We fly short aerial displays at trade fairs and school open days, with crews of two. We need a multirotor aircraft that carries an LED display for text and simple pictures, with a stand to show it on between flights.

1. 50 sets a year, at a works cost of 3,500 euro a set, with tooling paid off in the first year.
2. Display: at least 32 x 20 colour pixels over at least 0.75 x 0.5 m, lit full white for a whole flight, with pictures sent by radio. The aircraft must carry displays up to 1.4 kg.
3. Fifteen minutes' flight on a charge, hovering on about 840 W. Flight packs are 22.2 V, for our chargers, and none over 160 Wh, the airline limit.
4. At most 8 kg at take-off, and 1.5 m across the turning blades.
5. With one rotor stopped, it must come down level under power.
6. Dry weather, 0 to 35 °C. At 3 m/s through the air the display leans no more than 30 degrees.
7. A level touchdown at 1 m/s leaves no lasting bend.
8. It comes apart by hand or with hex keys. The aircraft's main body then fits a case of 950 x 600 x 450 mm inside, and nothing in the set is longer than 1.3 m. Nobody may be able to put a rotor where it turns the wrong way.
9. On its stand, the display's lower edge is at least 80 mm off the floor. Without the display, the aircraft stands on flat ground.
10. A button on the aircraft and the pilot's transmitter must each stop the rotors, even if the flight controller has failed.
11. The public comes close: no wiring outside the rotor supports. The pilot must tell nose from tail by eye.
12. The maker is a general job shop. It and its regular suppliers cast, forge, mould, press, machine, weld, bend, print, form, cut and sew, assemble electronics, and paint or anodise. They have no composite lay-up room, but can buy composite parts.

## Design

## What the display and the crowd ask for

I budget 6.5 kg at take-off with a 0.9 kg display, and 7.0 kg with the heaviest one. That is 64 to 69 N of weight. Three cases size the structure: full thrust on one arm, a hard touchdown, and wind on the display. Vibration turns out to matter more than strength.

## How many rotors

| Option, near the 1.5 m limit | With one rotor stopped | Verdict |
|---|---|---|
| Four, 18 inch blades, 1.46 m | tips over | fails need 5 |
| Six, 16 inch blades, 1.31 m | four carry the weight, level | chosen |
| Eight, 15 inch blades, 1.48 m | level, and keeps its heading | two more arm sets, about 0.7 kg and a third more drives to buy |

Six rotors stand on a 900 mm circle. Neighbouring centres are 450 apart, so 406 mm propellers pass with 44 mm between them. A 1,000 mm circle with 18 inch blades would save about a tenth of the hover power. It would also halve the arms' stiffness, so I keep it in reserve.

## Torque at each rotor

Each rotor hovers at 10.6 N. Ideal power is 10.6^1.5 / √(2 × 1.225 × 0.129) = 61 W. At 55% rotor efficiency that is 111 W on the shaft, or 0.23 N m at 4,620 rpm.

| Case | Thrust | Torque needed | Motor gives |
|---|---|---|---|
| Hover | 10.6 N | 0.23 N m | 0.36 rated |
| One rotor out, its opposite idle, heaviest display | 17 N | 0.37 N m | 0.36 rated, 0.57 peak |
| Full thrust | 21 N | 0.46 N m | 0.57 peak |

The motors are bought 4010 outrunners driving the propellers directly, on two ball bearings each. There is no reducer. Six give 126 N, 1.8 times the heaviest weight.

## An arm that doesn't ring with its rotor

Hover is 77 Hz and top speed 108 Hz. About 0.21 kg sits at the arm's end, 182 mm from the coupling's tail. Even a solid nylon bar 32 across gives only 3 × 1,700 × 51,500 / 182³ = 44 N/mm, or 72 Hz, close to hover.

So a 6061 tube, 25 x 1.5, carries the load inside a thin nylon shell. It gives 3 × 69,000 × 7,680 / 182³ = 264 N/mm, or 178 Hz. With the pod and the motor's height counted I expect nearer 130 Hz, still to be tested. Stress is low: 21 N × 182 mm / 614 mm³ = 6 MPa.

The arm's end rises 41 mm. A level arm would run the blades less than 10 mm above it. The tube is bent to one arc, so it can swing into the closed shell from the root.

## Taking it apart without mistakes

Folding arms would flex their wiring at every packing, and six hinges add play. I use plug-in arms instead. A spigot enters a 29 mm seat, a connector mates as it goes home, and a collar with four turns of M35 x 1.5 closes by hand.

Two pins stand 120 degrees apart for anticlockwise rotors and 150 for clockwise ones, so an arm of the wrong hand stops before its contacts meet. The two front arms are red. With those same pins a red arm would fit any stub of its own hand, and a careless crew could move the nose marking. The front sockets therefore have their pins 90 and 60 degrees apart, which adds two kinds of socket and spigot.

Standard motors have their propeller screws 12 mm apart and take either hand of propeller. Clockwise propellers and their motors have them 10 apart, so a screw through the wrong propeller misses its thread by 1 mm. Clockwise motors also stand on a 28 mm screw circle instead of 25. Their plate stays in the arm when a motor is changed, and refuses the other kind. The price is special drilling.

## Body and batteries

A flat plate hub would be stiffer, but it needs a separate cover near the public. The body is therefore a shell: two polycarbonate halves, six lap strips, and an aluminium frame under the hatch. Injection moulds can't be paid off over 50 sets, so need 1 settles on vacuum forming and nylon printing.

One 266 Wh battery breaks the airline limit. Two packs of 6 Ah hold 133 Wh each. Side by side they measure 175 mm across their rounded corners and pass the 190 mm hatch.

## A display that weighs little and hangs free

A rigid 1 mm circuit board of 1,000 x 640 weighs 1.2 kg before any LEDs. Instead, 24 strips 0.4 mm thick (about 120 g) are glued to a 0.5 mm PET film with 828 holes (about 300 g). The film rolls up for travel.

Fixed rigidly, the display would put a 3 N wind (½ × 1.2 × 3² × 0.45 m² × 1.2) 640 mm below the arms, a moment of 1.9 N m. Hung from a rod in plain bushes, it pulls 327 mm below them: 1.0 N m. Two open hooks on the skids carry it, each locked by one set screw.

The display has its own battery. No lead then crosses the swing joint, and the display can be tested alone.

## Short legs, tall stands

Legs long enough to clear the display would not fit the 450 mm case. The aircraft gets short arches and skids, and two steel trestles hold it up.

With half the aircraft on it, a trestle alone would tip at a push of (34 + 21) × 178 / 763 = 13 N on its rail. Two aluminium bars, 19.8 mm thick, therefore slide 60 mm into the feet and tie the pair into one stand, which takes (69 × 388 + 47 × 448) / 763 = 63 N. One M3 screw holds each end, with the same key as the propellers.

The arches are 7075 tube, 11 x 1. A leg yields at 72 mm³ × 505 MPa / 180 mm = 200 N.

## Materials and processes

| Pieces | Material | Process and what it asks |
|---|---|---|
| Body halves, dome | PC | vacuum formed; body split at its widest plane |
| Arm shells, mast, lap strips, braces, display box | PA12 | powder printed; hollows need open mouths |
| Arm spars, arches | 6061, 7075 tube | bent; few, generous radii |
| Sockets, spigots, collars, tees, tie bars | 6061 | turned, some cross-drilled |
| Decks, motor plates, hatch frame | 6061 sheet | laser cut, flat |
| Clamps, hangers | 6061 | milled |
| Pod covers, box lid | ABS sheet | laser cut |
| Display film | PET | laser cut |
| Rails; posts and feet | mild; stainless steel tube | sawn, feet drilled; ends welded, rails bonded |

Propellers, motors, speed controllers, radios, flight controller, packs, connectors and latches are bought. Bonding apart, the processes above are all ones that need 12 lists.

## Wiring and stopping

A 14 AWG pair and a thin signal pair run inside each stub and spar. A board under the packs fuses each arm at 25 A. The arming button opens its main switch without the flight controller. So does the control receiver, but only while the flight controller still passes it 5 V. On the display, slack wires link row to row.

## Assembly and service

1. Sockets and lap strips are bonded into the open lower shell, then the upper shell closes it.
2. The lower deck goes in through the hatch and is bolted to the landing gear. The circuit board and the upper deck follow.
3. Each spar is swung into its arm, then spigot, plate, motor, controller and cover are fitted.
4. Arms plug in, packs are strapped down, the dome is latched, and propellers go on. The display is hooked to the skids last.

A motor comes out upward once the pod cover is off, its lead unplugged and its screws out. The arches, joined by their braces, come off together from below with the decks in place.

## Check against the brief

| Need | Verdict |
|---|---|
| Cost | not costed, and must be before release, tooling included; formed, printed and laser-cut pieces serve it |
| Pixels | met: 36 x 24 over 875 x 575 mm |
| Lit full white | met on rated capacity: 4.1 A from 2.2 Ah, 26 min at 80% |
| Pictures by radio | to be tested: the display board is to carry a Wi-Fi controller |
| 1.4 kg display | met: 14 N a hanger at 2 g, somewhat more on the control box's side; about 60 of 505 MPa in the top rod; thrust 1.8 times weight |
| 15 min, 840 W | missed: about 13 min with 1.4 kg; with 0.9 kg, 840 to 880 W and 14.5 to 15 min on four fifths of 266 Wh, still to be tested. The packs must grow to 7 Ah, 155 Wh each and some 10 mm taller. The dome and the flank that carries its latches must be drawn anew for them, as the present flank would cut their corners. That still gives only 14 to 15 min at 7.3 kg, so the buyer must accept it, or the 18 inch blades must leave the reserve, with stiffer spars and stronger motors, and prove the 15 min in flight |
| Packs | met: 22.2 V, 133 Wh |
| Mass, span | met: 7.0 kg at most; 1,306 mm. The 7.3 kg with the 7 Ah packs is to be weighed |
| One rotor stopped | to be tested: up to 17 N of 21 N a rotor, 18 N with the 7 Ah packs, just over the motors' rated torque, and heading control is lost. The motors' maker must allow that torque for a whole descent, or stronger motors go in |
| Dry weather, 0 to 35 °C | to be tested, cooling above all |
| Lean at 3 m/s | to be tested: 3 N against 8.8 N, about 19° |
| Touchdown | to be tested: 3.5 J, and 0.9 J from sinking, against at least ½ × 800 N × 14 mm = 5.6 J in the legs. But 176 N × 180 mm / 20 mm = 1,600 N is likely to bend the belly clamps' caps first: they are 2.5 mm thick under the tube, and must be thicker. Skids landing on the rails are still to be worked out |
| Packing | met: body and gear 840 x 503 x 392 mm; longest piece 1,170 mm; hands and hex keys |
| Rotor direction | met: the pins stop a wrong arm, and the screw spacings a wrong propeller or motor |
| Floor | met: display edge 99 mm up, though its lead hangs lower; on flat ground the bare aircraft stands on its skid tees, 1 mm below the foam |
| Stopping | button met by circuit; transmitter not shown, as the receiver needs its own 5 V wire from the board; both to be proved on the first set |
| Wiring, nose and tail | met: the wires run inside the arms, and the red arms fit only the front stubs |

Weak spots, all still open:

- The shell body is no rigid root. I expect the arms to sway on it at roughly 20 to 40 Hz, which the rotors pass as they spin up. The first airframe must be tapped and the flight controller's filters set to suit. If that doesn't steady it, the lap strips must be thicker.
- The display's lead loops down to about 50 mm off the floor. Its run from box to hem must be shortened until it clears 80 mm.
- Landing with the display on means landing on the trestles, with only 85 mm of skid beyond the rear rail. Trial landings away from people must set the rails' gap: a closer pair leaves more skid but less room for the swinging display. The tie bars are then cut to suit.

## A short flight and a narrow perch

The model that follows has neither the 7 Ah packs with their dome nor the 18 inch blades, and the gap between its rails is untried. It also lacks the receiver's own 5 V wire, the thicker clamp caps and the shorter display lead. Flight time, gap, cost and these three all hold up its release.

design.py (build123d, millimetres) builds the pieces and their assembly, and ends with product, the parts list, where each made piece names the folder of its shop programs. Its other words: bodies: what moves as one, the first standing still; joins: how the copies of a body hold; joints: a tree, each at 0 in the pose drawn; after: joints that move first; holds_by: the pair that keeps a setting, or hand, or load; loose: taken away before the rest moves; stops: copies that meet at the end of a range; order: each copy with the way it comes from, and how far; show: about six seconds of the product at work; comes_out: pulls right out; yearly: how many are made in a year; spec: the ratings, loads, sizes and flows of such a product; drives: what moves each axis; tools: tool points with their payload; balances: it walks, flies, swims or balances; harnesses: wires and cables with their ends, holds and runs, cut to length. Part 1 of 3:

FILE: design.py
"""Hexacopter with a hanging LED mesh screen, landed on its two trestles."""
import functools
import math

from build123d import *
from build123d.topology import SkipClean


# Body. Heights count from the arms' axis.
AXIS_Z = 1062
ROTORS = 6
ROTOR_R = 450
WALL = 1.8
FLANK = math.degrees(math.atan2(5, -4))  # heading of the straight band that carries the latches
HUB = [(94, -39, 0), (113, -33, 38), (124, -17, 70), (127, 0, 90), (116, 26, FLANK), (104, 41, FLANK), (96, 51, FLANK), (64, 76, 152), (0, 92, 180)]  # radius, height, heading
BELLY_Z = HUB[0][1]
RIM_R, RIM_Z = HUB[5][:2]
HATCH_R, FRAME_R, FRAME_T = 95, 102.6, 3
DOME_Z = RIM_Z + 1
DOME_R = 103.4
GASKET_W, GASKET_T, GASKET_GAP = 4, 3, 2  # width, thickness, and squeezed
STUB_R, STUB_D, STUB_TAPER, STUB_BLEND = 235, 39, 4.5, 22
STUB_SCREW_R, ARM_SCREW_R = 221, 263
SCREW_CLOCK = (45, 135, 225, 315)
BOND = 0.15  # glue line on formed faces
LAP_W, LAP_T = 14, 2.4
LATCH_DROP, LATCH_HOLES, LATCH_REACH, LATCH_T = 4.5, (-6.5, -17), 13.2, 0.8  # size 40 toggle latch
LEVER_PIVOT, BAIL_PIVOT, BAIL_WIRE = (0, 5), (-4, 3.6), 1.8
CATCH_HOLES = ((6, -4.25), (6, 4.25))
MAST_R, MAST_D, MAST_SPIGOT, HEAD_D, HEAD_Z, HEAD_TOP = 175, 20, 14, 68, 80, 91
HEAD_FLOOR, CAP_SCREW_R, CAP_SCREWS, CAP_BOSS = HEAD_Z - 3, 26, 3, 5.5
BUTTON_R, BUTTON_HOLE = 172, 8

# Supplies
FLIGHT_VOLTS, MOTOR_AMPS, PEAK_AMPS = 22.2, 14, 22  # amps a rotor: without end, and for seconds
SCREEN_VOLTS, PIXEL_AMPS = 11.1, (3 * 3 + 0.25) / 1000  # a pixel at full white, at 5 V: 3 mA a colour, and its chip

# Arm coupling. Lengths count outward from the stub's end.
COLLAR_D, COLLAR_FRONT, COLLAR_END, COLLAR_TURNS = 39, 1.8, 16, 4
THREAD_D, THREAD_P, THREAD_PLAY = 35, 1.5, 0.12  # M35 x 1.5, 6H/6g after anodising: the play comes off the socket
SOCKET_BACK, SOCKET_FACE, SEAT_D, SOCKET_LIP_D, SHOULDER_D = -21, 10, 29, 22, 38.6
NOSE, FLANGE_D, FLANGE_END, NECK_D, TAIL_END = -10, 33, 13, 30, 33
NOSE_D, SEAT_FLOOR = SEAT_D - 0.1, NOSE - 0.5  # the flange seats on the socket's face, and the nose stays clear
ARM_START = COLLAR_END + COLLAR_TURNS * THREAD_P
THREAD_START = SOCKET_FACE - COLLAR_TURNS * THREAD_P
INSERT_SEAT, INSERT_BACK, PLUG_BACK, SPIGOT_BORE = 25, -19.5, 0, 22
RING_AT, RING_GROOVE_D, RING_GROOVE_W = 3, 27.4, 1.5  # O-ring 27 x 1
KEY_AT, KEY_D, KEY_L, KEY_SLOT, KEY_DEPTH = -2.5, 3, 5, 3.2, 9.5  # the keys enter before the contacts or the threads meet
KEY_CLOCKS = {"CCW": (0, 120), "CW": (0, 150), "red CCW": (0, 90), "red CW": (0, 60)}  # an arm goes only into a socket of its own sense of rotation, and a red one only in front
DOWEL_D, DOWEL_L, DOWEL_CLOCK, SOCKET_DOWEL_AT, PLUG_DOWEL_AT = 2, 6, 270, (15.5, -15), (14.3, -5)  # radius, length: it clocks and retains an insert
LOCK_GROOVE_D, LOCK_GROOVE_W = 32.6, 2.5  # O-ring 32 x 1.8: it drags on the collar's skirt, which then can't shake loose
SHOULDER_END = THREAD_START - LOCK_GROOVE_W
RELIEF_W, RELIEF_D = 3, THREAD_D + 0.4
CONTACTS = [(0, -5, 3.5, 6.5), (0, 5, 3.5, 6.5), (-7, -2, 1, 5), (-7, 2, 1, 5)]  # x, y, diameter, length

# Arm, pod and rotor
ARM_D, ARM_WALL, POD_WALL = 32, 1.5, 2
TAIL_D, TAIL_BOND, TAIL_CHAMFER = 28.2, 0.1, 0.4  # the spigot's tail in the arm, its glue line and its lead-ins
SPAR_D, SPAR_WALL = 25, 1.5  # stock tube
SPAR_BEND, SPAR_ROOT, SPAR_TIP = 420, -1.4, 23  # radius, and the slopes of its ends: it is one arc, so that it swings into the closed shell
SPAR_LEVEL, SPAR_DROP = 16, 0.15  # where it lies level in the spigot, and how far under the axis, which evens its glue line
SPAR_SEAT, SPAR_FLOOR, SPAR_SEAT_SLOPE = SPAR_D + 0.5, 4.5, 16  # its two seats: their bore, the floor in the spigot, the start in the shell
FUNNEL_RISE, FUNNEL_RUN = 50, 150  # slope of the lead-in to the shell's seat
ARM = [(248, 0, ARM_D), (259, 0, ARM_D), (270, 0, ARM_D), (295, 1.5, ARM_D), (321, 5.5, ARM_D), (345, 11, 31.5), (368, 17, 31), (390, 24, 30.5), (410, 31, 30),
       (438, 41, 29)]  # radius, height, diameter
POD = [(16, 11, 0), (25, 12, 18), (30.5, 19, 74), (32, 33, 90), (31, 47, 99), (25, 60, 140), (16, 63, 180)]  # radius, height, heading
POD_MOUTH, POD_BLEND = 49, 3
MOTOR_Z, MOTOR_D, MOTOR_H = 40, 46.4, 25  # size 4010 outrunner
MOTOR_PCD = {"CCW": 25, "CW": 28}  # circle of its four M3: a motor fits only a plate of its own hand
PLATE_D, PLATE_T, LEDGE_D, LEDGE_T = POD_MOUTH - 0.8, 3, 41, 3
LUG_R, LUG_D, PHASE_X = 19, 10, 19
LUGS = [(0, -LUG_R), (0, LUG_R), (-LUG_R, 0)]
DRIVER_D = 19.5  # room for a driver at the plate's screw
VENT_R, VENT_ANGLES = 26, (-62, -32, 32, 62)  # slots through the ledge
ESC_Z, ESC_SIZE, ESC_LEADS = 26, (14, 31), -1.4  # narrow, so that a key reaches the motor's screws beside it
COVER_Z, COVER_T, LENS_D = 11, 3, 10
PROP_HUB_D, PROP_HUB_H, PROP_PILOT, PROP_CAP_T = 24, 5, 4, 1.5
PROP_SCREWS = {"CCW": 12, "CW": 10}  # spacing of its two M3: a propeller fits only a motor of its own hand
BLADE = [(5, 18, 4, 0), (14, 19, 4, 2), (26, 22, 3.8, 11), (42, 30, 3.2, 20), (65, 36, 2.9, 18), (95, 36, 2.6, 13), (125, 32, 2.2, 10),
         (155, 26, 1.8, 8), (180, 19, 1.5, 7), (195, 13, 1.3, 6), (203, 7, 1.2, 6)]  # radius, width, thickness, pitch angle
BLADE_EDGE = 0.8
PROP_ANGLES = (91, 154, 115, 110, 145, 42)

# Decks and what they carry
DECK_T, LOWER_DECK_R, SPACER_H = 2, 94, 5
SPACER_D, SPACER_PILOT = 10, 6
LOWER_DECK_Z = BELLY_Z + WALL + SPACER_H
BOARD_R, BOARD_T, BOARD_SQUARE, BOARD_POST = 64, 1.6, 45, 6
BOARD_Z = LOWER_DECK_Z + DECK_T + BOARD_POST
TONGUE_W, TONGUE_END, TONGUE_POST, INLET_AT = 42, -88, -79, (14, -74)  # it carries the battery sockets out under the open hatch
BOARD_HOLES = [*[(i * BOARD_SQUARE / 2, j * BOARD_SQUARE / 2) for i in (-1, 1) for j in (-1, 1)], (0, TONGUE_POST)]
OUTLET_OFFSETS = (-4.5, 9.5)  # power and throttle sockets, beside the arm's line
DECK_POST = 20
DECK_POSTS = [(85, -22), (85, 22), (21, 84), (-21, 84), (-85, 22), (-85, -22)]
UPPER_DECK_Z = LOWER_DECK_Z + DECK_T + DECK_POST
SHELF_Z = UPPER_DECK_Z + DECK_T
BATTERY, PAD_T = (155, 44, 59), 2  # each of two packs, side by side
BAY_W = 2 * BATTERY[1]
STRAP_X, STRAP_W, STRAP_T, STRAP_SLOT = 40, 20, 1.5, 3.5
PILOT, PILOT_Y, DAMPER_H = (46, 32, 14), 64, 4  # flight controller
RECEIVER, RECEIVER_AT = (18, 26, 7), (40, 62)
RADIO, RADIO_AT = (18, 24, 7), (72, 40)
AERIAL_AT, AERIAL_HOLE, JACK_HOLE = (33, 81), 6, 7

# Landing gear
ARCH_D, SKID_D, TUBE_WALL = 11, 10, 1
ARCH_Y, ARCH_FLAT, SKID_Z, ARCH_BENDS = 62, 62, 772, [(110, 40), (280, 36)]  # bends: radius, angle
CLAMP_W, CLAMP_H, CLAMP_BOLTS, CLAMP_GAP = 28, 8, 18, 0.3
CLAMP_X, CLAMP_L, GEAR_BOLT_X = 48, 12, 56
ARCH_Z = AXIS_Z + BELLY_Z - CLAMP_H
BRACE_D, BRACE_ANGLE = 9, 43
TEE_D, TEE_LOW, TEE_FLOOR, TEE_TOP, TEE_BORE, LEG_BORE = 16, -9, 9, 26, SKID_D + 0.2, ARCH_D + 0.2
SKID_L, SLEEVE_D, SLEEVE_L, SLEEVE_Y = 830, 18, 175, 250

# Screen. It is drawn flat: x across, y up, z toward the audience.
PITCH, COLUMNS, ROWS, OPENING_D = 25, 36, 23, 17
SCREEN_W, MESH_Z, CARRIER_T = 1000, 410, 0.5
ROD_D, ROD_L, TOP_ROD_Z, BOTTOM_ROD_Z = 6, 1100, 735, 104
CLOTH_T, TOP_HEM, BOTTOM_HEM, BINDING, BINDING_R, HEM_ANGLE, HEM_KNEE = 0.5, 33, 14, 33, 1, 30, 1
HEM_R = ROD_D / 2 + 0.05
NOTCH_W, NOTCH_DEPTH = 24, 11
STRIP_L, STRIP_W, STRIP_T = 920, 7.5, 0.4
COLUMN_XS = [(column - (COLUMNS - 1) / 2) * PITCH for column in range(COLUMNS)]
STRIP_ZS = [MESH_Z + (row - ROWS / 2) * PITCH for row in range(ROWS + 1)]
FEED_Z, FEED_WINDOW = STRIP_ZS[0] - 1, (16, 8)  # the lead reaches the lowest row through it
SCREEN_AMPS = round(len(STRIP_ZS) * COLUMNS * PIXEL_AMPS, 1)
HANGER_T, HANGER_SEAT, HANGER_NECK, HANGER_EYE = 12, SKID_D + 0.1, 8, 8
HOOK_R, HOOK_BACK, HOOK_TIP, HOOK_MOUTH, HOOK_JOG = 9, 11.5, -10, SKID_D + 1, 5
GRUB_D, GRUB_L, GRUB_ANGLE = 4, 8, 30  # the hook's set screw comes from under the skid's middle
TIE_X, TIE_UP, TIE_HOLE = 485, 9.5, 4
BUSH_D, BUSH_BORE, BUSH_FLANGE, ROD_COLLAR = HANGER_EYE + 0.08, ROD_D + 0.3, (11, 1.5), (16, 9)
BOX, BOX_AT, BOX_WALL, LID_T = (160, 80, 28), (150, 164), 1.5, 3
BOX_POSTS = [(x, y) for x in (-75, 75) for y in (-29, 21)]
DISPLAY, DISPLAY_AT, DISPLAY_Z = (92, 38), (24, -18), 6.5
DISPLAY_HOLES = [(x, y) for x in (-26, 26) for y in (-15, 15)]
PACK, PACK_AT, PACK_PAD = (105, 34, 23), (15, 21), (90, 24, 4)  # the lid squeezes the pad onto the pack
INSERT_D, INSERT_L = 4, 5.7  # M3 heat-set insert
LEAD_X, LEAD_Z, LEAD_HOLE = -42, 14, 10
SWITCH_X, SWITCH_CUT = -58, (19.2, 13)
CHARGE_X, CHARGE_D = -61, 8

# Trestles
TRESTLES = [(0, -210), (0, 330)]
POST_SPAN, RAIL_D, POST_D, FOOT_D, FOOT_L, STAND_WALL = 1144, 28, 19, 22, 354, 1
FITTING_D, FITTING_REACH, FITTING_PLAY, BRANCH_D, BRANCH_L, BEAD_R = 26, 14, 0.2, 22, 26, 1.5
RAIL_SPIGOT = 50
TIE_BAR_D, TIE_BAR_GRIP = 19.8, 60  # it slides this far into each foot

UP = (Align.CENTER, Align.CENTER, Align.MIN)
DOWN = (Align.CENTER, Align.CENTER, Align.MAX)
SIDES = (-1, 1)
ABOVE, BELOW, RIGHT, LEFT, FRONT, BACK = (0, 0, 1), (0, 0, -1), (1, 0, 0), (-1, 0, 0), (0, -1, 0), (0, 1, 0)

# JST GH sockets of the bought units: pins, mouth, way out, way along the row
PILOT_PORTS = {"Controller supply": (6, (-7.5, PILOT[1] / 2, 6), BACK, LEFT), "Throttles": (8, (6.5, PILOT[1] / 2, 6), BACK, LEFT),
               "Satellite lead": (6, (-PILOT[0] / 2, -4, 9), LEFT, BACK),
               "Receiver lead": (3, (16, 6, PILOT[2]), ABOVE, BACK), "Telemetry lead": (4, (16, -7, PILOT[2]), ABOVE, BACK)}
RECEIVER_PORT, KILL_PORT = (3, (4, 3, RECEIVER[2]), ABOVE, BACK), (2, (RECEIVER[0] / 2, -7, RECEIVER[2] / 2), RIGHT, BACK)
RADIO_PORT = (4, (3, 5, RADIO[2]), ABOVE, BACK)


def polar(length, angle):
    return length * math.cos(math.radians(angle)), length * math.sin(math.radians(angle))


def stub_radius(r, wall=0):
    return STUB_D / 2 - wall + (STUB_R - r) * math.tan(math.radians(STUB_TAPER))


def arch_point(angle, beyond=0):
    """Where the arch's centre line has turned down by an angle: out from the middle, and up from the crown."""
    x, z, turned = ARCH_FLAT, 0, 0
    for radius, sweep_angle in ARCH_BENDS:
        reached = min(turned + sweep_angle, angle)
        (c0, s0), (c1, s1) = polar(radius, turned), polar(radius, reached)
        x, z, turned = x + s1 - s0, z + c1 - c0, reached
    out, down = polar(beyond, angle)
    return x + out, z - down


LEG_ANGLE = sum(angle for _, angle in ARCH_BENDS)
ARCH_LEG = (ARCH_Z + arch_point(LEG_ANGLE)[1] - SKID_Z) / math.sin(math.radians(LEG_ANGLE)) - TEE_FLOOR
SKID_X = arch_point(LEG_ANGLE, ARCH_LEG + TEE_FLOOR)[0]
HANGER_DROP = SKID_Z - TOP_ROD_Z
NOTCH_X = round(SKID_X + ROD_COLLAR[1] / 2)
RAIL_Z = SKID_Z - SLEEVE_D / 2 - RAIL_D / 2
RAIL_L = POST_SPAN - 2 * FITTING_REACH
POST_L = RAIL_Z - FITTING_D / 2 - FITTING_REACH
RAIL_GAP = TRESTLES[1][1] - TRESTLES[0][1]
TIE_BAR_L = RAIL_GAP - FOOT_L + 2 * TIE_BAR_GRIP
TIE_SCREW = Location((0, FOOT_D / 2, (FOOT_L - TIE_BAR_GRIP) / 2), (-90, 0, 0))  # on top of a foot
TIE_TAPS = [Location((0, TIE_BAR_D / 2, i * (TIE_BAR_L - TIE_BAR_GRIP) / 2), (-90, 0, 0)) for i in SIDES]

# Places on the body, each with z out of the surface
TURNS = [Rot(0, 0, k * 360 / ROTORS) for k in range(ROTORS)]
STUB_SCREWS = [turn * Rot(clock, 0, 0) * Pos(STUB_SCREW_R, 0, stub_radius(STUB_SCREW_R)) * Rot(0, STUB_TAPER, 0) for turn in TURNS for clock in SCREW_CLOCK]
ARM_SCREWS = [Rot(clock, 0, 0) * Pos(ARM_SCREW_R, 0, ARM_D / 2) for clock in SCREW_CLOCK]
LATCHES = [Rot(0, 0, side * 90) * Pos(RIM_R, 0, RIM_Z) * Rot(0, 180 - FLANK, 0) * Rot(0, 0, 180) * Pos(-LATCH_DROP, 0, 0.03) for side in SIDES]
CATCHES = [latch * Pos(LATCH_REACH, 0, 0) for latch in LATCHES]
LATCH_SCREWS = [latch * Pos(x, 0, LATCH_T) for latch in LATCHES for x in LATCH_HOLES]
CATCH_SCREWS = [catch * Pos(x, y, LATCH_T) for catch in CATCHES for x, y in CATCH_HOLES]
LATCH_WASHERS = [screw * Pos(0, 0, -LATCH_T - WALL - hollow) * Rot(180, 0, 0) for screws, hollow in ((LATCH_SCREWS, 0.15), (CATCH_SCREWS, 0.3)) for screw in screws]
BUTTON = Rot(0, 180, 0) * Pos(BUTTON_R, 0, stub_radius(BUTTON_R)) * Rot(0, STUB_TAPER, 0)
COUPLING = Pos(STUB_R, 0, 0) * Rot(0, 90, 0)
GEAR_BOLTS = [(i * GEAR_BOLT_X, j * ARCH_Y + k * CLAMP_BOLTS / 2) for j in SIDES for i in SIDES for k in SIDES]


def turned(*profile):
    """A solid of revolution about z through (diameter, z) corners."""
    with BuildPart() as piece:
        with BuildSketch(Plane.XZ):
            with BuildLine():
                Polyline(*[(d / 2, z) for d, z in profile], close=True)
            make_face()
        revolve(axis=Axis.Z)
    return piece.part


def tube(d, wall, length):
    with BuildPart() as piece:
        with BuildSketch():
            Circle(d / 2)
            Circle(d / 2 - wall, mode=Mode.SUBTRACT)
        extrude(amount=length / 2, both=True)
    return piece.part


def rounded_body(rows, wall=0):
    """A smooth solid about z through (radius, height, heading) rows, or the room a wall further in."""
    points = [(r - polar(wall, heading)[1] * bool(r), z + polar(wall, heading)[0]) for r, z, heading in rows]
    with BuildPart() as piece:
        with BuildSketch(Plane.XZ.rotated((0, 0, -30))):
            with BuildLine():
                Spline(*points, tangents=[polar(1, row[2]) for row in rows], tangent_scalars=[1] * len(rows))
                Polyline(*dict.fromkeys([points[-1], (0, points[-1][1]), (0, points[0][1]), points[0]]))
            make_face()
        revolve(axis=Axis.Z)
    return piece.part


def stub_cone(wall=0, root=70):
    with BuildPart() as cone:
        with Locations(Location((root, 0, 0), (0, 90, 0))):
            Cone(stub_radius(root, wall), stub_radius(STUB_R, wall), STUB_R - root, align=UP)
    return cone.part


# ---------------------------------------------------------------- body


@functools.cache
def hull(wall=0, stubs=ROTORS):
    """The hub with its blended stubs, or the room a wall further in."""
    hub, cone = rounded_body(HUB, wall), stub_cone(wall)
    with BuildPart() as star:
        add(hub)
        with Locations(*TURNS[:stubs]):
            add(cone)
        fillet(star.edges().filter_by(GeomType.BSPLINE).filter_by(lambda edge: edge.is_closed), STUB_BLEND + wall)
    return star.part


def shell_room(side):
    """What the upper (1) or lower (-1) shell encloses."""
    room = hull(WALL)
    with BuildPart() as half:
        add(room)
        Box(3 * STUB_R, 3 * STUB_R, RIM_Z - WALL, align=UP if side > 0 else DOWN, mode=Mode.INTERSECT)
    return half.part


def shell_holes(side):
    """Place and diameter of each drilled hole of the upper (1) or lower (-1) shell."""
    holes = [(place, 3.2 if side > 0 else 2.7) for place in STUB_SCREWS if place.position.Z * side > 0]  # the lower shell alone sets the sockets
    if side > 0:
        return holes + [(place, 2.7) for place in LATCH_SCREWS] + [(Pos(-MAST_R, 0, stub_radius(MAST_R)), MAST_SPIGOT + 0.5)]
    belly = [*[(at, SPACER_PILOT + 2 * BOND) for at in GEAR_BOLTS], (AERIAL_AT, AERIAL_HOLE), (RADIO_AT, JACK_HOLE)]
    return holes + [(BUTTON, BUTTON_HOLE)] + [(Location((*at, BELLY_Z), (180, 0, 0)), d) for at, d in belly]


def shell(side):
    outside, room = hull(), shell_room(side)
    with BuildPart() as half:
        add(outside)
        Box(3 * STUB_R, 3 * STUB_R, RIM_Z, align=UP if side > 0 else DOWN, mode=Mode.INTERSECT)
        add(room, mode=Mode.SUBTRACT)
        if side > 0:
            Cylinder(HATCH_R, 2 * RIM_Z, align=UP, mode=Mode.SUBTRACT)
        for size in sorted({d for _, d in shell_holes(side)}):
            with Locations(*[place for place, d in shell_holes(side) if d == size]):
                Cylinder(size / 2, 10, mode=Mode.SUBTRACT)
    return half.part


def make_upper_shell():
    return shell(1)


def make_lower_shell():
    return shell(-1)


def make_lap_strip():
    """Bonded inside the seam from one stub to the next"""
    outside, inside = hull(WALL + BOND, 2), hull(WALL + BOND + LAP_T, 2)
    reach = STUB_R + SOCKET_BACK - 3
    with BuildPart() as strip:
        Cylinder(reach, LAP_W, 360 / ROTORS, align=(Align.NONE, Align.NONE, Align.CENTER))
        add(outside, mode=Mode.INTERSECT)
        add(inside, mode=Mode.SUBTRACT)
    return strip.part


def make_hatch_frame():
    """Bonded under the rim, it keeps the open hub round when the rotors pull unevenly"""
    with BuildPart() as frame:
        with BuildSketch():
            Circle(FRAME_R)
            Circle(HATCH_R, mode=Mode.SUBTRACT)
        extrude(amount=FRAME_T)
    return frame.part


def make_dome():
    outside, room = rounded_body(HUB), rounded_body(HUB, WALL)
    with BuildPart() as dome:
        add(outside)
        split(bisect_by=Plane.XY.offset(DOME_Z))
        with Locations((0, 0, DOME_Z)):
            Cylinder(DOME_R, WALL, align=UP)
        add(room, mode=Mode.SUBTRACT)
        with Locations(*CATCH_SCREWS):
            Cylinder(2.7 / 2, 10, mode=Mode.SUBTRACT)
    return dome.part


def make_dome_ring():
    """The dome's sealing face, with a tongue that enters the hatch"""
    tongue, seat, face = 2 * HATCH_R - 0.8, 199.8, RIM_Z + GASKET_GAP - DOME_Z
    return turned((tongue - 3, -5), (tongue - 1.4, -5), (tongue, -3.8), (tongue, face), (seat, face), (seat - 4.8, face + 3), (seat - 7.6, face + 3), (seat - 7.6, face + 1.5),
                  (tongue - 3, face + 1.5))


def make_gasket():
    with BuildPart() as gasket:
        with BuildSketch():
            Circle(HATCH_R + 0.5 + GASKET_W)
            Circle(HATCH_R + 0.5, mode=Mode.SUBTRACT)
        extrude(amount=GASKET_T)
    return gasket.part


def make_mast():
    saddle = Pos(MAST_R, 0, 0) * Rot(0, 0, 180) * stub_cone(-BOND)
    foot, floor = stub_radius(MAST_R), HEAD_FLOOR
    with BuildPart() as mast:
        with BuildSketch(Plane.XZ):
            with BuildLine():
                flare = Spline((MAST_D / 2, 56), (15, 70), (26, 74), (HEAD_D / 2, HEAD_Z), tangents=((0, 1), (0, 1)), tangent_scalars=(1, 1))
                Polyline(flare @ 1, (0, HEAD_Z), (0, foot - 8), (MAST_D / 2, foot - 8), flare @ 0)
            make_face()
        revolve(axis=Axis.Z)
        add(saddle, mode=Mode.SUBTRACT)
        with Locations((0, 0, foot - 4)):
            Cylinder(MAST_SPIGOT / 2, 10, align=UP)
        with Locations((0, 0, HEAD_Z)):
            Cylinder(HEAD_D / 2 - 2.4, 1.5, align=UP)  # centres the cap
        with Locations((0, 0, floor)):
            Cylinder(HEAD_D / 2 - 4.5, 10, align=UP, mode=Mode.SUBTRACT)
            Cone(MAST_D / 2 - 2, 14, 9, align=DOWN, mode=Mode.SUBTRACT)
            Cylinder(MAST_D / 2 - 2, floor - foot - 5, align=DOWN, mode=Mode.SUBTRACT)
            Hole(MAST_SPIGOT / 2 - 1.5)
        with Locations((0, 0, floor - 2)), PolarLocations(CAP_SCREW_R, CAP_SCREWS):
            Cylinder(2.6 / 2, 6, mode=Mode.SUBTRACT)
            Cylinder(4.8 / 2, 4, align=DOWN, mode=Mode.SUBTRACT)
    return mast.part


def make_antenna_cap():
    rows = [(HEAD_D / 2, HEAD_Z, 90), (25, HEAD_TOP - 2, 166), (0, HEAD_TOP, 180)]
    outside, room = rounded_body(rows), rounded_body(rows, WALL)
    with BuildPart() as hollow:
        add(room)
        with PolarLocations(CAP_SCREW_R, CAP_SCREWS):
            Cylinder(CAP_BOSS / 2, HEAD_TOP, align=UP, mode=Mode.SUBTRACT)
    with BuildPart() as cap:
        add(outside)
        add(hollow.part, mode=Mode.SUBTRACT)
        with Locations((0, 0, HEAD_FLOOR)), PolarLocations(CAP_SCREW_R, CAP_SCREWS):
            Cylinder(CAP_BOSS / 2, HEAD_Z - HEAD_FLOOR, align=UP)
            Cylinder(1.7 / 2, 6, align=UP, mode=Mode.SUBTRACT)
    return cap.part


def make_deck_spacer():
    """Its pilot passes through the belly, so a gear bolt clamps metal only"""
    return turned((3.4, -WALL), (SPACER_PILOT - 0.6, -WALL), (SPACER_PILOT, 0.3 - WALL), (SPACER_PILOT, BOND), (SPACER_D, BOND), (SPACER_D, SPACER_H), (3.4, SPACER_H))


def make_lower_deck():
    with BuildPart() as deck:
        with BuildSketch():
            Circle(LOWER_DECK_R)
            Circle(22, mode=Mode.SUBTRACT)
            with PolarLocations(55, 4):
                RectangleRounded(36, 52, 12, mode=Mode.SUBTRACT)
            with PolarLocations(54, 4, 45):
                Circle(8, mode=Mode.SUBTRACT)
            for places, d in ((GEAR_BOLTS + BOARD_HOLES + DECK_POSTS, 3.4), ([RADIO_AT], JACK_HOLE)):
                with Locations(*places):
                    Circle(d / 2, mode=Mode.SUBTRACT)
            with Locations((AERIAL_AT[0] + 2, AERIAL_AT[1] + 8)):
                SlotCenterToCenter(16, 18, rotation=90, mode=Mode.SUBTRACT)  # the aerials pass clear of the metal
        extrude(amount=DECK_T)
    return deck.part


def make_upper_deck():
    edge = [(56, -53), (58, -34), (90, -27), (90, 27), (58, 34), (54, 77), (27, 77), (27, 90), (15, 90), (15, 80)]
    with BuildPart() as deck:
        with BuildSketch() as plan:
            Polygon(*edge, *[(-x, y) for x, y in reversed(edge)], align=None)
            fillet(plan.vertices(), 4)
            with GridLocations(2 * STRAP_X, BAY_W + STRAP_SLOT - 1, 2, 2):
                SlotOverall(STRAP_W + 4, STRAP_SLOT, mode=Mode.SUBTRACT)
            with GridLocations(48, 0, 3, 1):
                RectangleRounded(38, 40, 8, mode=Mode.SUBTRACT)
            with Locations(*DECK_POSTS):
                Circle(3.4 / 2, mode=Mode.SUBTRACT)
        extrude(amount=DECK_T)
    return deck.part


def make_battery_pad():
    with BuildPart() as pad:
        with BuildSketch():
            RectangleRounded(BATTERY[0] - 14, 60, 6)
            RectangleRounded(2 * STRAP_X + STRAP_W, BAY_W - 6, 6)
        extrude(amount=PAD_T)
    return pad.part


def make_distribution_board():
    with BuildPart() as board:
        with BuildSketch() as plan:
            Circle(BOARD_R)
            Rectangle(TONGUE_W, -TONGUE_END, align=(Align.CENTER, Align.MAX))
            fillet(plan.vertices().filter_by_position(Axis.Y, TONGUE_END, -1), 2)
            with Locations(*BOARD_HOLES):
                Circle(3.2 / 2, mode=Mode.SUBTRACT)
        extrude(amount=BOARD_T)
    return board.part


# ---------------------------------------------------------------- couplings, arms and rotors


def socket_diameter(z):
    return round(2 * stub_radius(STUB_R + z, WALL + 0.1), 1)


def radial(clock, r, z):
    """A place on a coupling's side, with z outward."""
    return Rot(0, 0, clock) * Location((r, 0, z), (0, 90, 0))


KEYS = {hand: [radial(clock, socket_diameter(KEY_AT) / 2 - 0.15, KEY_AT) for clock in clocks] for hand, clocks in KEY_CLOCKS.items()}
SOCKET_DOWEL, PLUG_DOWEL = radial(DOWEL_CLOCK, *SOCKET_DOWEL_AT), radial(DOWEL_CLOCK, *PLUG_DOWEL_AT)
SOCKET_TAPS = [COUPLING.inverse() * place * Pos(0, 0, -WALL - 0.1) for place in STUB_SCREWS[:len(SCREW_CLOCK)]]
SPIGOT_TAPS = [COUPLING.inverse() * place * Pos(0, 0, (TAIL_D - ARM_D) / 2) for place in ARM_SCREWS]
SPAR_TAPS = [place * Pos(0, 0, (SPAR_D - ARM_D) / 2) for place in ARM_SCREWS]
SPAR_AXIS = Axis((STUB_R + SPAR_LEVEL, 0, SPAR_BEND - SPAR_DROP), FRONT)


def make_socket(hand):
    """Its shoulder is bonded against the stub's end."""
    blank = turned((SOCKET_LIP_D, SOCKET_BACK), (socket_diameter(SOCKET_BACK), SOCKET_BACK), (socket_diameter(0), BOND), (SHOULDER_D, BOND), (SHOULDER_D, SHOULDER_END),
                   (LOCK_GROOVE_D, SHOULDER_END), (LOCK_GROOVE_D, THREAD_START), (THREAD_D, THREAD_START), (THREAD_D, SOCKET_FACE - 1), (THREAD_D - 2, SOCKET_FACE),
                   (SEAT_D + 1, SOCKET_FACE), (SEAT_D, SOCKET_FACE - 1), (SEAT_D, SEAT_FLOOR), (INSERT_SEAT, SEAT_FLOOR), (INSERT_SEAT, INSERT_BACK), (SOCKET_LIP_D, INSERT_BACK))
    with BuildPart() as socket:
        add(blank)
        for places, d in ((KEYS[hand], KEY_D), ([SOCKET_DOWEL], DOWEL_D), (SOCKET_TAPS, 2.5)):
            with Locations(*places):
                Cylinder(d / 2, 14, mode=Mode.SUBTRACT)
    return socket.part


def make_socket_ccw():
    return make_socket("CCW")


def make_socket_cw():
    return make_socket("CW")


def make_socket_red_ccw():
    return make_socket("red CCW")


def make_socket_red_cw():
    return make_socket("red CW")


def make_spigot(hand):
    near, far = RING_AT - RING_GROOVE_W / 2, RING_AT + RING_GROOVE_W / 2
    blank = turned((INSERT_SEAT + 0.6, NOSE), (NOSE_D - 1, NOSE), (NOSE_D, NOSE + 1), (NOSE_D, near), (RING_GROOVE_D, near), (RING_GROOVE_D, far), (NOSE_D, far),
                   (NOSE_D, SOCKET_FACE), (FLANGE_D, SOCKET_FACE), (FLANGE_D, FLANGE_END), (NECK_D, FLANGE_END), (NECK_D, ARM_START), (TAIL_D, ARM_START),
                   (TAIL_D, TAIL_END - TAIL_CHAMFER), (TAIL_D - 2 * TAIL_CHAMFER, TAIL_END), (SPAR_SEAT + 2 * TAIL_CHAMFER, TAIL_END), (SPAR_SEAT, TAIL_END - TAIL_CHAMFER),
                   (SPAR_SEAT, SPAR_FLOOR), (SPIGOT_BORE, SPAR_FLOOR), (SPIGOT_BORE, PLUG_BACK), (INSERT_SEAT, PLUG_BACK), (INSERT_SEAT, NOSE + 0.3))
    with BuildPart() as spigot:
        add(blank)
        with Locations(*[radial(clock, NOSE_D / 2, NOSE) for clock in KEY_CLOCKS[hand]]):
            Box(2 * KEY_DEPTH, KEY_SLOT, 10, mode=Mode.SUBTRACT)
        for places, d in (([PLUG_DOWEL], DOWEL_D), (SPIGOT_TAPS, 2.5)):
            with Locations(*places):
                Cylinder(d / 2, 10, mode=Mode.SUBTRACT)
    return spigot.part


def make_spigot_ccw():
    return make_spigot("CCW")


def make_spigot_cw():
    return make_spigot("CW")


def make_spigot_red_ccw():
    return make_spigot("red CCW")


def make_spigot_red_cw():
    return make_spigot("red CW")


def make_collar():
    lip, thread_end = NECK_D + 0.3, FLANGE_END - RELIEF_W
    return turned((RELIEF_D + 0.6, COLLAR_FRONT), (COLLAR_D - 1, COLLAR_FRONT), (COLLAR_D, COLLAR_FRONT + 0.5), (COLLAR_D, COLLAR_END - 1.2), (COLLAR_D - 2.4, COLLAR_END),
                  (lip, COLLAR_END), (lip, FLANGE_END + 0.3), (lip + 0.6, FLANGE_END), (RELIEF_D, FLANGE_END), (RELIEF_D, thread_end), (THREAD_D, thread_end),
                  (THREAD_D, THREAD_START), (RELIEF_D, THREAD_START - 0.2), (RELIEF_D, COLLAR_FRONT + 0.5))


def spar_plane(slope):
    """Square to the spar, where it has turned up to a slope."""
    down, out = polar(SPAR_BEND, slope)
    return Plane(SPAR_AXIS.position + (out, 0, -down), x_dir=(out, 0, -down), z_dir=(down, 0, out))


def make_arm_spar():
    """It carries the pod from the spigot, stiffly enough to ring above the rotor's top speed"""
    with BuildPart() as spar:
        with BuildSketch(spar_plane(SPAR_ROOT)):
            Circle(SPAR_D / 2)
            Circle(SPAR_D / 2 - SPAR_WALL, mode=Mode.SUBTRACT)
        revolve(axis=SPAR_AXIS, revolution_arc=SPAR_TIP - SPAR_ROOT)
        with Locations(*SPAR_TAPS):
            Cylinder(2.5 / 2, 6, mode=Mode.SUBTRACT)
    return spar.part


def arm_tube(wall=0):
    """The curved arm without its pod, or the room inside its wall."""
    with BuildPart() as arm:
        for r, z, d in ARM:
            with BuildSketch(Plane((r, 0, z), x_dir=(0, -1, 0), z_dir=(1, 0, 0))):
                Circle(d / 2 - wall)
        loft()
    return arm.part


def arm_body():
    """The curved arm with its pod."""
    reach, pod = arm_tube(), rounded_body(POD)
    with BuildPart() as arm:
        add(reach)
        with Locations((ROTOR_R, 0)):
            add(pod)
        fillet(arm.edges().filter_by(lambda edge: edge.is_closed and ROTOR_R - 40 < edge.bounding_box().center().X < ROTOR_R - 20), POD_BLEND)
    return arm.part


def arm_room():
    """The inside of an arm: clear of the spar up to a funnel, then the spar's seat, then a window for the loom under the motor plate"""
    room = arm_tube(ARM_WALL)
    with BuildPart() as window:
        with BuildSketch(spar_plane(SPAR_TIP)):
            Circle(SPAR_D / 2 - SPAR_WALL - 0.5)  # its rim keeps the loom off the tube's cut edge
        extrude(amount=POD_MOUTH / 2, dir=RIGHT)
        split(bisect_by=Plane.XY.offset(MOTOR_Z - PLATE_T), keep=Keep.BOTTOM)
    with BuildPart() as hollow:
        add(room)
        split(bisect_by=Plane.YZ.offset(STUB_R + TAIL_END))
        with Locations(spar_plane(SPAR_SEAT_SLOPE)):
            Cone(SPAR_SEAT / 2 + FUNNEL_RISE, SPAR_SEAT / 2, FUNNEL_RUN, align=DOWN, mode=Mode.INTERSECT)
        with BuildSketch(spar_plane(SPAR_SEAT_SLOPE)):
            Circle(SPAR_SEAT / 2)
        revolve(axis=SPAR_AXIS, revolution_arc=SPAR_TIP - SPAR_SEAT_SLOPE)
        add(window.part)
    return hollow.part


def pod_room():
    """The inside of a pod, open at top and bottom. Thrust presses the motor plate up against a ledge with three lugs"""
    room = rounded_body(POD, POD_WALL)
    with BuildPart() as hollow:
        add(room)
        with BuildSketch():  # the inboard wall is solid: it is the fork from the spar's end to the lugs
            Rectangle(POD_MOUTH, 2 * POD_MOUTH, align=(Align.MAX, Align.CENTER))
            with Locations(LUGS[-1]):
                Circle(DRIVER_D / 2, mode=Mode.SUBTRACT)
        extrude(amount=MOTOR_Z - PLATE_T, mode=Mode.SUBTRACT)
        with Locations((0, 0, MOTOR_Z - PLATE_T)):
            Box(POD_MOUTH, 2 * POD_MOUTH, POD_MOUTH, align=(Align.MAX, Align.CENTER, Align.MIN), mode=Mode.SUBTRACT)
        Cylinder(POD_MOUTH / 2, POD[-1][1] + 8, rotation=(0, 0, -90), align=UP)
        with BuildSketch(Plane.XY.offset(MOTOR_Z)):
            Circle(POD[3][0] - POD_WALL / 2)
            Circle(LEDGE_D / 2, mode=Mode.SUBTRACT)
            with Locations(*LUGS):
                Circle(LUG_D / 2)
                Circle(INSERT_D / 2, mode=Mode.SUBTRACT)
            with Locations((PHASE_X, 0)):
                Circle(8, mode=Mode.SUBTRACT)
            with Locations(*[Rot(0, 0, angle) * Pos(VENT_R, 0) for angle in VENT_ANGLES]):
                SlotOverall(12, 3, rotation=90, mode=Mode.SUBTRACT)  # cooling air and drain
        extrude(amount=LEDGE_T, mode=Mode.SUBTRACT)
    return hollow.part


def make_arm():
    outside, room, pod = arm_body(), arm_room(), pod_room()
    with BuildPart() as arm:
        add(outside)
        split(bisect_by=Plane.YZ.offset(STUB_R + ARM_START))
        add(room, mode=Mode.SUBTRACT)
        with Locations((ROTOR_R, 0)):
            add(pod, mode=Mode.SUBTRACT)
        with Locations(COUPLING):
            Cylinder(TAIL_D / 2 + TAIL_BOND, TAIL_END + 1, align=UP, mode=Mode.SUBTRACT)
        with Locations(*ARM_SCREWS):
            Cylinder(2.7 / 2, 8, mode=Mode.SUBTRACT)
    return arm.part


def make_motor_plate(hand):
    """It passes the pod's lower mouth."""
    with BuildPart() as plate:
        with BuildSketch():
            Circle(PLATE_D / 2)
            Circle(5.5, mode=Mode.SUBTRACT)
            with PolarLocations(MOTOR_PCD[hand] / 2, 4, 45):
                Circle(3.4 / 2, mode=Mode.SUBTRACT)
            with Locations(*LUGS):
                Circle(3.4 / 2, mode=Mode.SUBTRACT)
            with Locations((PLATE_D / 2, 0)):
                RectangleRounded(21, 16, 4, mode=Mode.SUBTRACT)  # the motor's plug, and cooling air
        extrude(amount=PLATE_T)
    return plate.part


def make_motor_plate_ccw():
    return make_motor_plate("CCW")


def make_motor_plate_cw():
    return make_motor_plate("CW")


def make_pod_cover():
    with BuildPart() as cover:
        with BuildSketch():
            Circle(POD_MOUTH / 2 - 0.3)
            Circle(LENS_D / 2 + BOND, mode=Mode.SUBTRACT)
            with GridLocations(0, 2 * LUG_R, 1, 2):
                Circle(3.4 / 2, mode=Mode.SUBTRACT)
            for apart, length in ((20, 28), (33, 20)):
                with GridLocations(apart, 0, 2, 1):
                    SlotOverall(length, 3, rotation=90, mode=Mode.SUBTRACT)  # air inlet and drain
        extrude(amount=COVER_T)
    return cover.part


def make_lens():
    with BuildPart() as lens:
        Cylinder(LENS_D / 2, COVER_T, align=UP)
    return lens.part


def make_propeller_cap():
    with BuildPart() as cap:
        with BuildSketch():
            Circle(PROP_HUB_D / 2 - 1)
            Circle(PROP_PILOT / 2, mode=Mode.SUBTRACT)
            with GridLocations(sum(PROP_SCREWS.values()) / 2, 0, 2, 1):
                SlotCenterToCenter((PROP_SCREWS["CCW"] - PROP_SCREWS["CW"]) / 2, 3.4, mode=Mode.SUBTRACT)  # one cap serves both hands
        extrude(amount=PROP_CAP_T)
    return cap.part


# ---------------------------------------------------------------- landing gear


def make_arch():
    knee = ARCH_BENDS[0][1]
    with BuildLine(Plane.XZ) as path:
        Line((-ARCH_FLAT, 0), (ARCH_FLAT, 0))
        for side in SIDES:
            a, b, c, d, e, foot = [(side * x, z) for x, z in (*map(arch_point, (0, knee / 2, knee, (knee + LEG_ANGLE) / 2, LEG_ANGLE)), arch_point(LEG_ANGLE, ARCH_LEG))]
            ThreePointArc(a, b, c)
            ThreePointArc(c, d, e)
            Line(e, foot)
    line = path.wire()
    with BuildPart() as arch:
        with BuildSketch(Plane(line @ 0, z_dir=line % 0)):
            Circle(ARCH_D / 2)
            Circle(ARCH_D / 2 - TUBE_WALL, mode=Mode.SUBTRACT)
        sweep(path=line)
    return arch.part


def make_brace():
    with BuildPart() as brace:
        Cylinder(BRACE_D / 2, 2 * ARCH_Y, rotation=(90, 0, 0))
        with GridLocations(0, 2 * ARCH_Y, 1, 2):
            Cylinder(ARCH_D / 2 + 1.5, 14, rotation=(0, 90, 0))
            Cylinder(ARCH_D / 2 + 0.12, 14, rotation=(0, 90, 0), mode=Mode.SUBTRACT)
        Box(20, 2 * ARCH_Y, 20, mode=Mode.INTERSECT)
    return brace.part


def clamp_half(*rows):
    """Half of a clamp on an arch's crown, with a pair of holes for each (x, diameter)."""
    start, finish = rows[0][0] - CLAMP_L / 2, rows[-1][0] + CLAMP_L / 2
    with BuildPart() as half:
        with BuildSketch(Plane.XY.offset(CLAMP_GAP)):
            with Locations(((start + finish) / 2, 0)):
                Rectangle(finish - start, CLAMP_W)
            for x, d in rows:
                with Locations((x, 0)), GridLocations(0, CLAMP_BOLTS, 1, 2):
                    Circle(d / 2, mode=Mode.SUBTRACT)
        extrude(amount=CLAMP_H - CLAMP_GAP)
        Cylinder(ARCH_D / 2, 4 * CLAMP_L, rotation=(0, 90, 0), mode=Mode.SUBTRACT)
    return half.part


SADDLE_ROWS = (0, GEAR_BOLT_X - CLAMP_X)


def make_clamp_saddle():
    """Tapped for the cap's screws from below and for the gear bolts from inside, so that an arch comes off with the decks in place"""
    return clamp_half(*[(x, 3) for x in SADDLE_ROWS])


def make_clamp_cap():
    return clamp_half((0, 3.4))


def make_skid_tee():
    blank = turned((0, TEE_LOW), (TEE_D - 4, TEE_LOW), (TEE_D, TEE_LOW + 2), (TEE_D, TEE_FLOOR), (TEE_D - 2, TEE_TOP), (LEG_BORE + 0.8, TEE_TOP),
                   (LEG_BORE, TEE_TOP - 0.4), (LEG_BORE, TEE_FLOOR), (0, TEE_FLOOR))
    with BuildPart() as tee:
        add(blank)
        Cylinder(TEE_BORE / 2, 2 * TEE_D, rotation=(90, 0, 0), mode=Mode.SUBTRACT)
        Cylinder(4 / 2, -TEE_LOW, align=DOWN, mode=Mode.SUBTRACT)  # M4 set screw
    return tee.part


def make_skid():
    return tube(SKID_D, TUBE_WALL, SKID_L)


def make_skid_sleeve():
    return tube(SLEEVE_D, (SLEEVE_D - SKID_D) / 2, SLEEVE_L)


GRUB = Rot(0, 0, -GRUB_ANGLE) * Rot(0, 90, 0)
GRUB_THREAD = [x / math.cos(math.radians(GRUB_ANGLE)) for x in (HANGER_SEAT / 2, HOOK_BACK)]


def make_hanger():
    """An open hook with an eye for the screen's top rod. A set screw presses the skid up into it and bars its mouth. The skid runs along z."""
    seat, neck, chin, low = HANGER_SEAT / 2, HANGER_NECK / 2, HOOK_TIP - HOOK_MOUTH, -HANGER_DROP - HANGER_T / 2 - 1
    with BuildPart() as hanger:
        with BuildSketch() as plan:
            with BuildLine():
                Polyline((0, HOOK_R), (HOOK_BACK, HOOK_R), (HOOK_BACK, chin - HOOK_JOG), (neck, chin - HOOK_JOG), (neck, low), (-neck, low), (-neck, chin), (seat, chin), (seat, 0))
                CenterArc((0, 0), seat, 0, 180)
                Polyline((-seat, 0), (-seat, HOOK_TIP), (-HOOK_R, HOOK_TIP), (-HOOK_R, 0))
                CenterArc((0, 0), HOOK_R, 90, 90)
            make_face()
            fillet(plan.vertices().filter_by(lambda corner: low < corner.Y < HOOK_TIP - 1 or corner.X > HOOK_R), 3.2)
        extrude(amount=HANGER_T / 2, both=True)
        with Locations((0, -HANGER_DROP)):
            Cylinder(HANGER_EYE / 2, HANGER_NECK, rotation=(0, 90, 0), mode=Mode.SUBTRACT)
        with Locations(GRUB):
            Cylinder(GRUB_D / 2, 2 * HOOK_BACK, align=UP, mode=Mode.SUBTRACT)
    return hanger.part


# ---------------------------------------------------------------- screen

CARRIER_W = SCREEN_W - 10
CARRIER_LOW, CARRIER_HIGH = BOTTOM_ROD_Z + 5, TOP_ROD_Z - 5
OPENINGS = [(x, z + PITCH / 2) for z in STRIP_ZS[:-1] for x in COLUMN_XS]
BOX_SCREWS = [(BOX_AT[0] + x, BOX_AT[1] + y) for x, y in BOX_POSTS]


def carrier_blank():
    with BuildSketch() as blank:
        with Locations((0, (CARRIER_LOW + CARRIER_HIGH) / 2)):
            RectangleRounded(CARRIER_W, CARRIER_HIGH - CARRIER_LOW, 3)
        with Locations(*BOX_SCREWS):
            Circle(3.2 / 2, mode=Mode.SUBTRACT)
        with Locations((0, BOTTOM_ROD_Z + TIE_UP)), GridLocations(2 * TIE_X, 0, 2, 1):
            Circle(TIE_HOLE / 2, mode=Mode.SUBTRACT)
        with Locations((0, FEED_Z)):
            SlotOverall(*FEED_WINDOW, mode=Mode.SUBTRACT)
        with Locations((-NOTCH_X, TOP_ROD_Z), (NOTCH_X, TOP_ROD_Z)):
            RectangleRounded(NOTCH_W, 2 * NOTCH_DEPTH, 2, mode=Mode.SUBTRACT)
    return blank.face()


def make_carrier():
    blank = carrier_blank()
    openings = [Wire.make_circle(OPENING_D / 2, Plane(at)) for at in OPENINGS]
    with BuildPart() as carrier, SkipClean():
        extrude(blank.make_holes(openings), amount=CARRIER_T, clean=False)
    return carrier.part


def hem_slope(radius):
    """Length of cloth between the loop of a hem and its knee on the carrier."""
    cos, sin = polar(1, HEM_ANGLE)
    return (radius * cos - CARRIER_T / 2 - (HEM_KNEE + CLOTH_T) * (1 - cos)) / sin


def hem(radius, depth, length):
    """A tape folded round a loop along x, with both edges on the carrier toward -y."""
    with BuildPart() as tape:
        with BuildSketch(Plane.YZ):
            for grow, mode in ((CLOTH_T, Mode.ADD), (0, Mode.SUBTRACT)):
                with BuildLine():
                    loop = CenterArc((0, 0), radius + grow, -90 - HEM_ANGLE, 180 + 2 * HEM_ANGLE)
                    for side, start in ((-1, loop @ 0), (1, loop @ 1)):
                        slope = PolarLine(start, hem_slope(radius), side * (180 + HEM_ANGLE))
                        knee = JernArc(slope @ 1, slope % 1, HEM_KNEE + CLOTH_T - grow, -side * HEM_ANGLE)
                        Polyline(knee @ 1, (-depth, (knee @ 1).Y), (-depth, 0))
                make_face(mode=mode)
        extrude(amount=length / 2, both=True)
    return tape.part


# The top hem is in three lengths, with a hanger and a clamp collar in each gap. They stay on the rod when the screen is unhooked from the skids
TOP_HEM_L, CORNER_HEM_L = 2 * NOTCH_X - NOTCH_W, (SCREEN_W - NOTCH_W) / 2 - NOTCH_X


def make_top_hem():
    return hem(HEM_R, TOP_HEM, TOP_HEM_L)


def make_corner_hem():
    return hem(HEM_R, TOP_HEM, CORNER_HEM_L)


def make_bottom_hem():
    blank = hem(HEM_R, BOTTOM_HEM, SCREEN_W)
    with BuildPart() as tape:
        add(blank)
        with Locations((0, -TIE_UP)), GridLocations(2 * TIE_X, 0, 2, 1):
            Hole(TIE_HOLE / 2)
    return tape.part


BINDING_LOW, BINDING_HIGH = BOTTOM_ROD_Z + BOTTOM_HEM, TOP_ROD_Z - TOP_HEM


def make_side_binding():
    return hem(BINDING_R, BINDING, BINDING_HIGH - BINDING_LOW)


def make_screen_rod():
    return tube(ROD_D, TUBE_WALL, ROD_L)


def make_swing_bush():
    flange, thick = BUSH_FLANGE
    return turned((BUSH_BORE, -HANGER_NECK), (BUSH_D - 0.6, -HANGER_NECK), (BUSH_D, 0.3 - HANGER_NECK), (BUSH_D, 0), (flange, 0), (flange, thick), (BUSH_BORE, thick))


def make_led_strip():
    with BuildPart() as strip:
        Box(STRIP_L, STRIP_W, STRIP_T, align=UP)
    return strip.part

def make_control_box():
    """Its back lies on the carrier at z = 0, and it opens toward -z."""
    length, height, depth = BOX
    with BuildPart() as box:
        with BuildSketch():
            RectangleRounded(length, height, 6)
        extrude(amount=-depth)
        with BuildSketch(Plane.XY.offset(-BOX_WALL)):
            RectangleRounded(length - 2 * BOX_WALL, height - 2 * BOX_WALL, 6 - BOX_WALL)
            with Locations(*BOX_POSTS):
                Circle(4, mode=Mode.SUBTRACT)
        extrude(amount=-depth, mode=Mode.SUBTRACT)
        with Locations(*BOX_POSTS):
            Hole(2.3 / 2)
            with Locations((0, 0, -depth)):
                Cylinder(INSERT_D / 2, INSERT_L + 1.5, align=UP, mode=Mode.SUBTRACT)
        with BuildSketch(Plane.XY.offset(-BOX_WALL)):  # cradle of the pack
            with Locations((PACK_AT[0], PACK_AT[1] - 0.5)):
                Rectangle(PACK[0] + 4, PACK[1] + 3)
            with Locations(PACK_AT):
                Rectangle(PACK[0] + 1, PACK[1] + 1, mode=Mode.SUBTRACT)
        extrude(amount=-8)
        with BuildSketch(Plane.YZ.offset(LEAD_X)):  # tongue to which the lead is tied
            with Locations((-height / 2, -LEAD_Z)):
                Polygon((1, 10.5), (-5.5, 10.5), (-5.5, 5.8), (-9.5, 5.8), (-9.5, 7.3), (-11, 7.3), (-11, 2.8), (-2.5, 2.8), (-2.5, 7.5), (1, 7.5), align=None)
        extrude(amount=3.5, both=True)
        with Locations((*DISPLAY_AT, -DISPLAY_Z)), Locations(*DISPLAY_HOLES):
            Cylinder(2.75, DISPLAY_Z - 1, align=UP)
            Cylinder(1.7 / 2, DISPLAY_Z - 1, align=UP, mode=Mode.SUBTRACT)
        for x, d in ((LEAD_X, LEAD_HOLE), (CHARGE_X, CHARGE_D + 0.3)):
            with Locations(Location((x, -height / 2, -LEAD_Z), (90, 0, 0))):
                Cylinder(d / 2, 6, mode=Mode.SUBTRACT)
        with Locations(Location((SWITCH_X, height / 2, -LEAD_Z), (90, 0, 0))):
            Box(*SWITCH_CUT, 6, mode=Mode.SUBTRACT)  # cut-out of a 21 x 15 rocker switch
    return box.part


def make_box_lid():
    with BuildPart() as lid:
        with BuildSketch():
            RectangleRounded(*BOX[:2], 6)
            with Locations(*BOX_POSTS):
                Circle(3.4 / 2, mode=Mode.SUBTRACT)
            with Locations(DISPLAY_AT), GridLocations(8, 0, 9, 1):
                SlotOverall(26, 2.5, rotation=90, mode=Mode.SUBTRACT)  # vents over the converter
        extrude(amount=LID_T)
    return lid.part


def make_lid_pad():
    with BuildPart() as pad:
        with BuildSketch():
            RectangleRounded(*PACK_PAD[:2], 4)
        extrude(amount=PACK_PAD[2])
    return pad.part


def make_display_board():
    with BuildPart() as board:
        with BuildSketch():
            Rectangle(*DISPLAY)
            with Locations(*DISPLAY_HOLES):
                Circle(2.7 / 2, mode=Mode.SUBTRACT)
        extrude(amount=BOARD_T)
    return board.part


# ---------------------------------------------------------------- trestles


def make_rail():
    return tube(RAIL_D, STAND_WALL, RAIL_L)


def make_post():
    return tube(POST_D, STAND_WALL, POST_L)


def make_foot():
    blank = tube(FOOT_D, STAND_WALL, FOOT_L)
    with BuildPart() as foot:
        add(blank)
        with Locations(TIE_SCREW):
            Cylinder(3.4 / 2, 6, mode=Mode.SUBTRACT)
    return foot.part


def make_tie_bar():
    """It slides into a foot of each trestle, and makes one stand of the pair"""
    with BuildPart() as bar:
        Cylinder(TIE_BAR_D / 2, TIE_BAR_L)
        chamfer(bar.edges().filter_by(GeomType.CIRCLE), 1)
        with Locations(*TIE_TAPS):
            Cylinder(3 / 2, 20, mode=Mode.SUBTRACT)
    return bar.part


# ---------------------------------------------------------------- bought parts


def make_elbow():
    spigot = RAIL_D / 2 - STAND_WALL - BOND
    with BuildPart() as elbow:
        Sphere(FITTING_D / 2)
        Cylinder(BRANCH_D / 2, BRANCH_L, align=DOWN)
        with Locations((0, 0, BEAD_R + 0.5 - BRANCH_L)):
            Torus(BRANCH_D / 2, BEAD_R)
        with Locations(Rot(0, 90, 0)):
            Cone(FITTING_D / 2 - 1.5, RAIL_D / 2, FITTING_REACH, align=UP)
            with Locations((0, 0, FITTING_REACH)):
                Cylinder(spigot, RAIL_SPIGOT, align=UP)
                Cylinder(spigot - 1.5, RAIL_SPIGOT, align=UP, mode=Mode.SUBTRACT)
        Cylinder((POST_D + FITTING_PLAY) / 2, BRANCH_L, align=DOWN, mode=Mode.SUBTRACT)
    return elbow.part


def make_foot_tee():
    run = 46
    with BuildPart() as tee:
        Cylinder(FITTING_D / 2, run, rotation=(90, 0, 0))
        Cylinder(BRANCH_D / 2, BRANCH_L, align=UP)
        with Locations((0, 0, BRANCH_L - BEAD_R - 0.5)):
            Torus(BRANCH_D / 2, BEAD_R)
        Cylinder((FOOT_D + FITTING_PLAY) / 2, run, rotation=(90, 0, 0), mode=Mode.SUBTRACT)
        with Locations((0, 0, FITTING_REACH)):
            Cylinder((POST_D + FITTING_PLAY) / 2, BRANCH_L, align=UP, mode=Mode.SUBTRACT)
    return tee.part


def make_foot_cap():
    bore = FOOT_D + FITTING_PLAY
    return turned((0, 0), (bore, 0), (bore, -18), (FITTING_D, -18), (FITTING_D, 1), (FITTING_D - 5, 3), (0, 3))


def make_tube_plug(d):
    bore = d - 2 * (TUBE_WALL + BOND)
    return turned((0, -10), (bore - 1, -10), (bore, -9), (bore, 0), (d, 0), (d, d / 4), (0.6 * d, d / 2), (0, d / 2))


def make_rod_collar():
    """A slit collar with its own M3 screw: it grips the thin tube all round"""
    (d, width), screw = ROD_COLLAR, make_cap_screw(6)
    with BuildPart() as collar:
        Cylinder(d / 2, width)
        chamfer(collar.edges().filter_by(GeomType.CIRCLE), 0.4)
        Hole(ROD_D / 2 + 0.02)
        Box(d, 1, width, align=(Align.MIN, Align.CENTER, Align.CENTER), mode=Mode.SUBTRACT)
        with Locations(Location((5.4, 2.5, 0), (-90, 0, 0))):
            Cylinder(3, d, align=UP, mode=Mode.SUBTRACT)
            add(screw)
    return collar.part


def make_screw(d, length, head_d, head_h, key, crown):
    with BuildPart() as screw:
        Cylinder(head_d / 2, head_h, align=UP)
        fillet(screw.edges().sort_by(Axis.Z)[-1], crown)
        Cylinder(d / 2, length, align=DOWN)
        chamfer(screw.edges().sort_by(Axis.Z)[0], 0.12 * d)
        with BuildSketch(Plane.XY.offset(head_h)):
            RegularPolygon(key / 2, 6, major_radius=False)
        extrude(amount=-0.55 * head_h, mode=Mode.SUBTRACT)
    return screw.part


def make_button_screw(d, length):
    return make_screw(d, length, *{2.5: (4.7, 1.4, 1.5, 1.25), 3: (5.7, 1.65, 2, 1.5)}[d])


def make_cap_screw(length):
    return make_screw(3, length, 5.5, 3, 2.5, 0.3)


def make_tapping_screw(d, length, head_d, head_h):
    blank = turned((0, -length), (0.2 * d, -length), (d, 0.8 * d - length), (d, 0), (head_d, 0), (head_d, 0.58 * head_h), (0.66 * head_d, head_h), (0, head_h))
    with BuildPart() as screw:
        add(blank)
        with Locations((0, 0, head_h)), PolarLocations(0, 2, 0, 180):
            Box(0.55 * head_d, 0.6, head_h, mode=Mode.SUBTRACT)
    return screw.part


def make_set_screw(d, length):
    blank = turned((0, -length), (0.77 * d, -length), (d, 0.12 * d - length), (d, 0), (0, 0))
    with BuildPart() as screw:
        add(blank)
        with BuildSketch():
            RegularPolygon(d / 4, 6, major_radius=False)
        extrude(amount=-0.39 * d, mode=Mode.SUBTRACT)
    return screw.part


def make_nut(d, flats, hexagon, height):
    with BuildPart() as nut:
        with BuildSketch():
            RegularPolygon(flats / 2, 6, major_radius=False)
        extrude(amount=hexagon)
        Cylinder(flats / 2 - 0.25, height, align=UP)
        Hole(d / 2)
    return nut.part


def standoff_depth(length):
    return min(6, length - 1.5)


def make_standoff(length):
    with BuildPart() as post:
        Cylinder(3.25, length, align=UP)
        chamfer(post.edges().filter_by(GeomType.CIRCLE), 0.45)
        with BuildSketch():
            RegularPolygon(5.5 / 2, 6, major_radius=False, rotation=30)
        extrude(amount=length, mode=Mode.INTERSECT)
        Cylinder(2.35 / 2, 0.75, align=DOWN)
        with Locations((0, 0, -0.75)):
            Cylinder(3 / 2, 5.25, align=DOWN)
        chamfer(post.edges().group_by(Axis.Z)[0], 0.3)
        with Locations((0, 0, length)):
            Hole(3 / 2, standoff_depth(length))
    return post.part
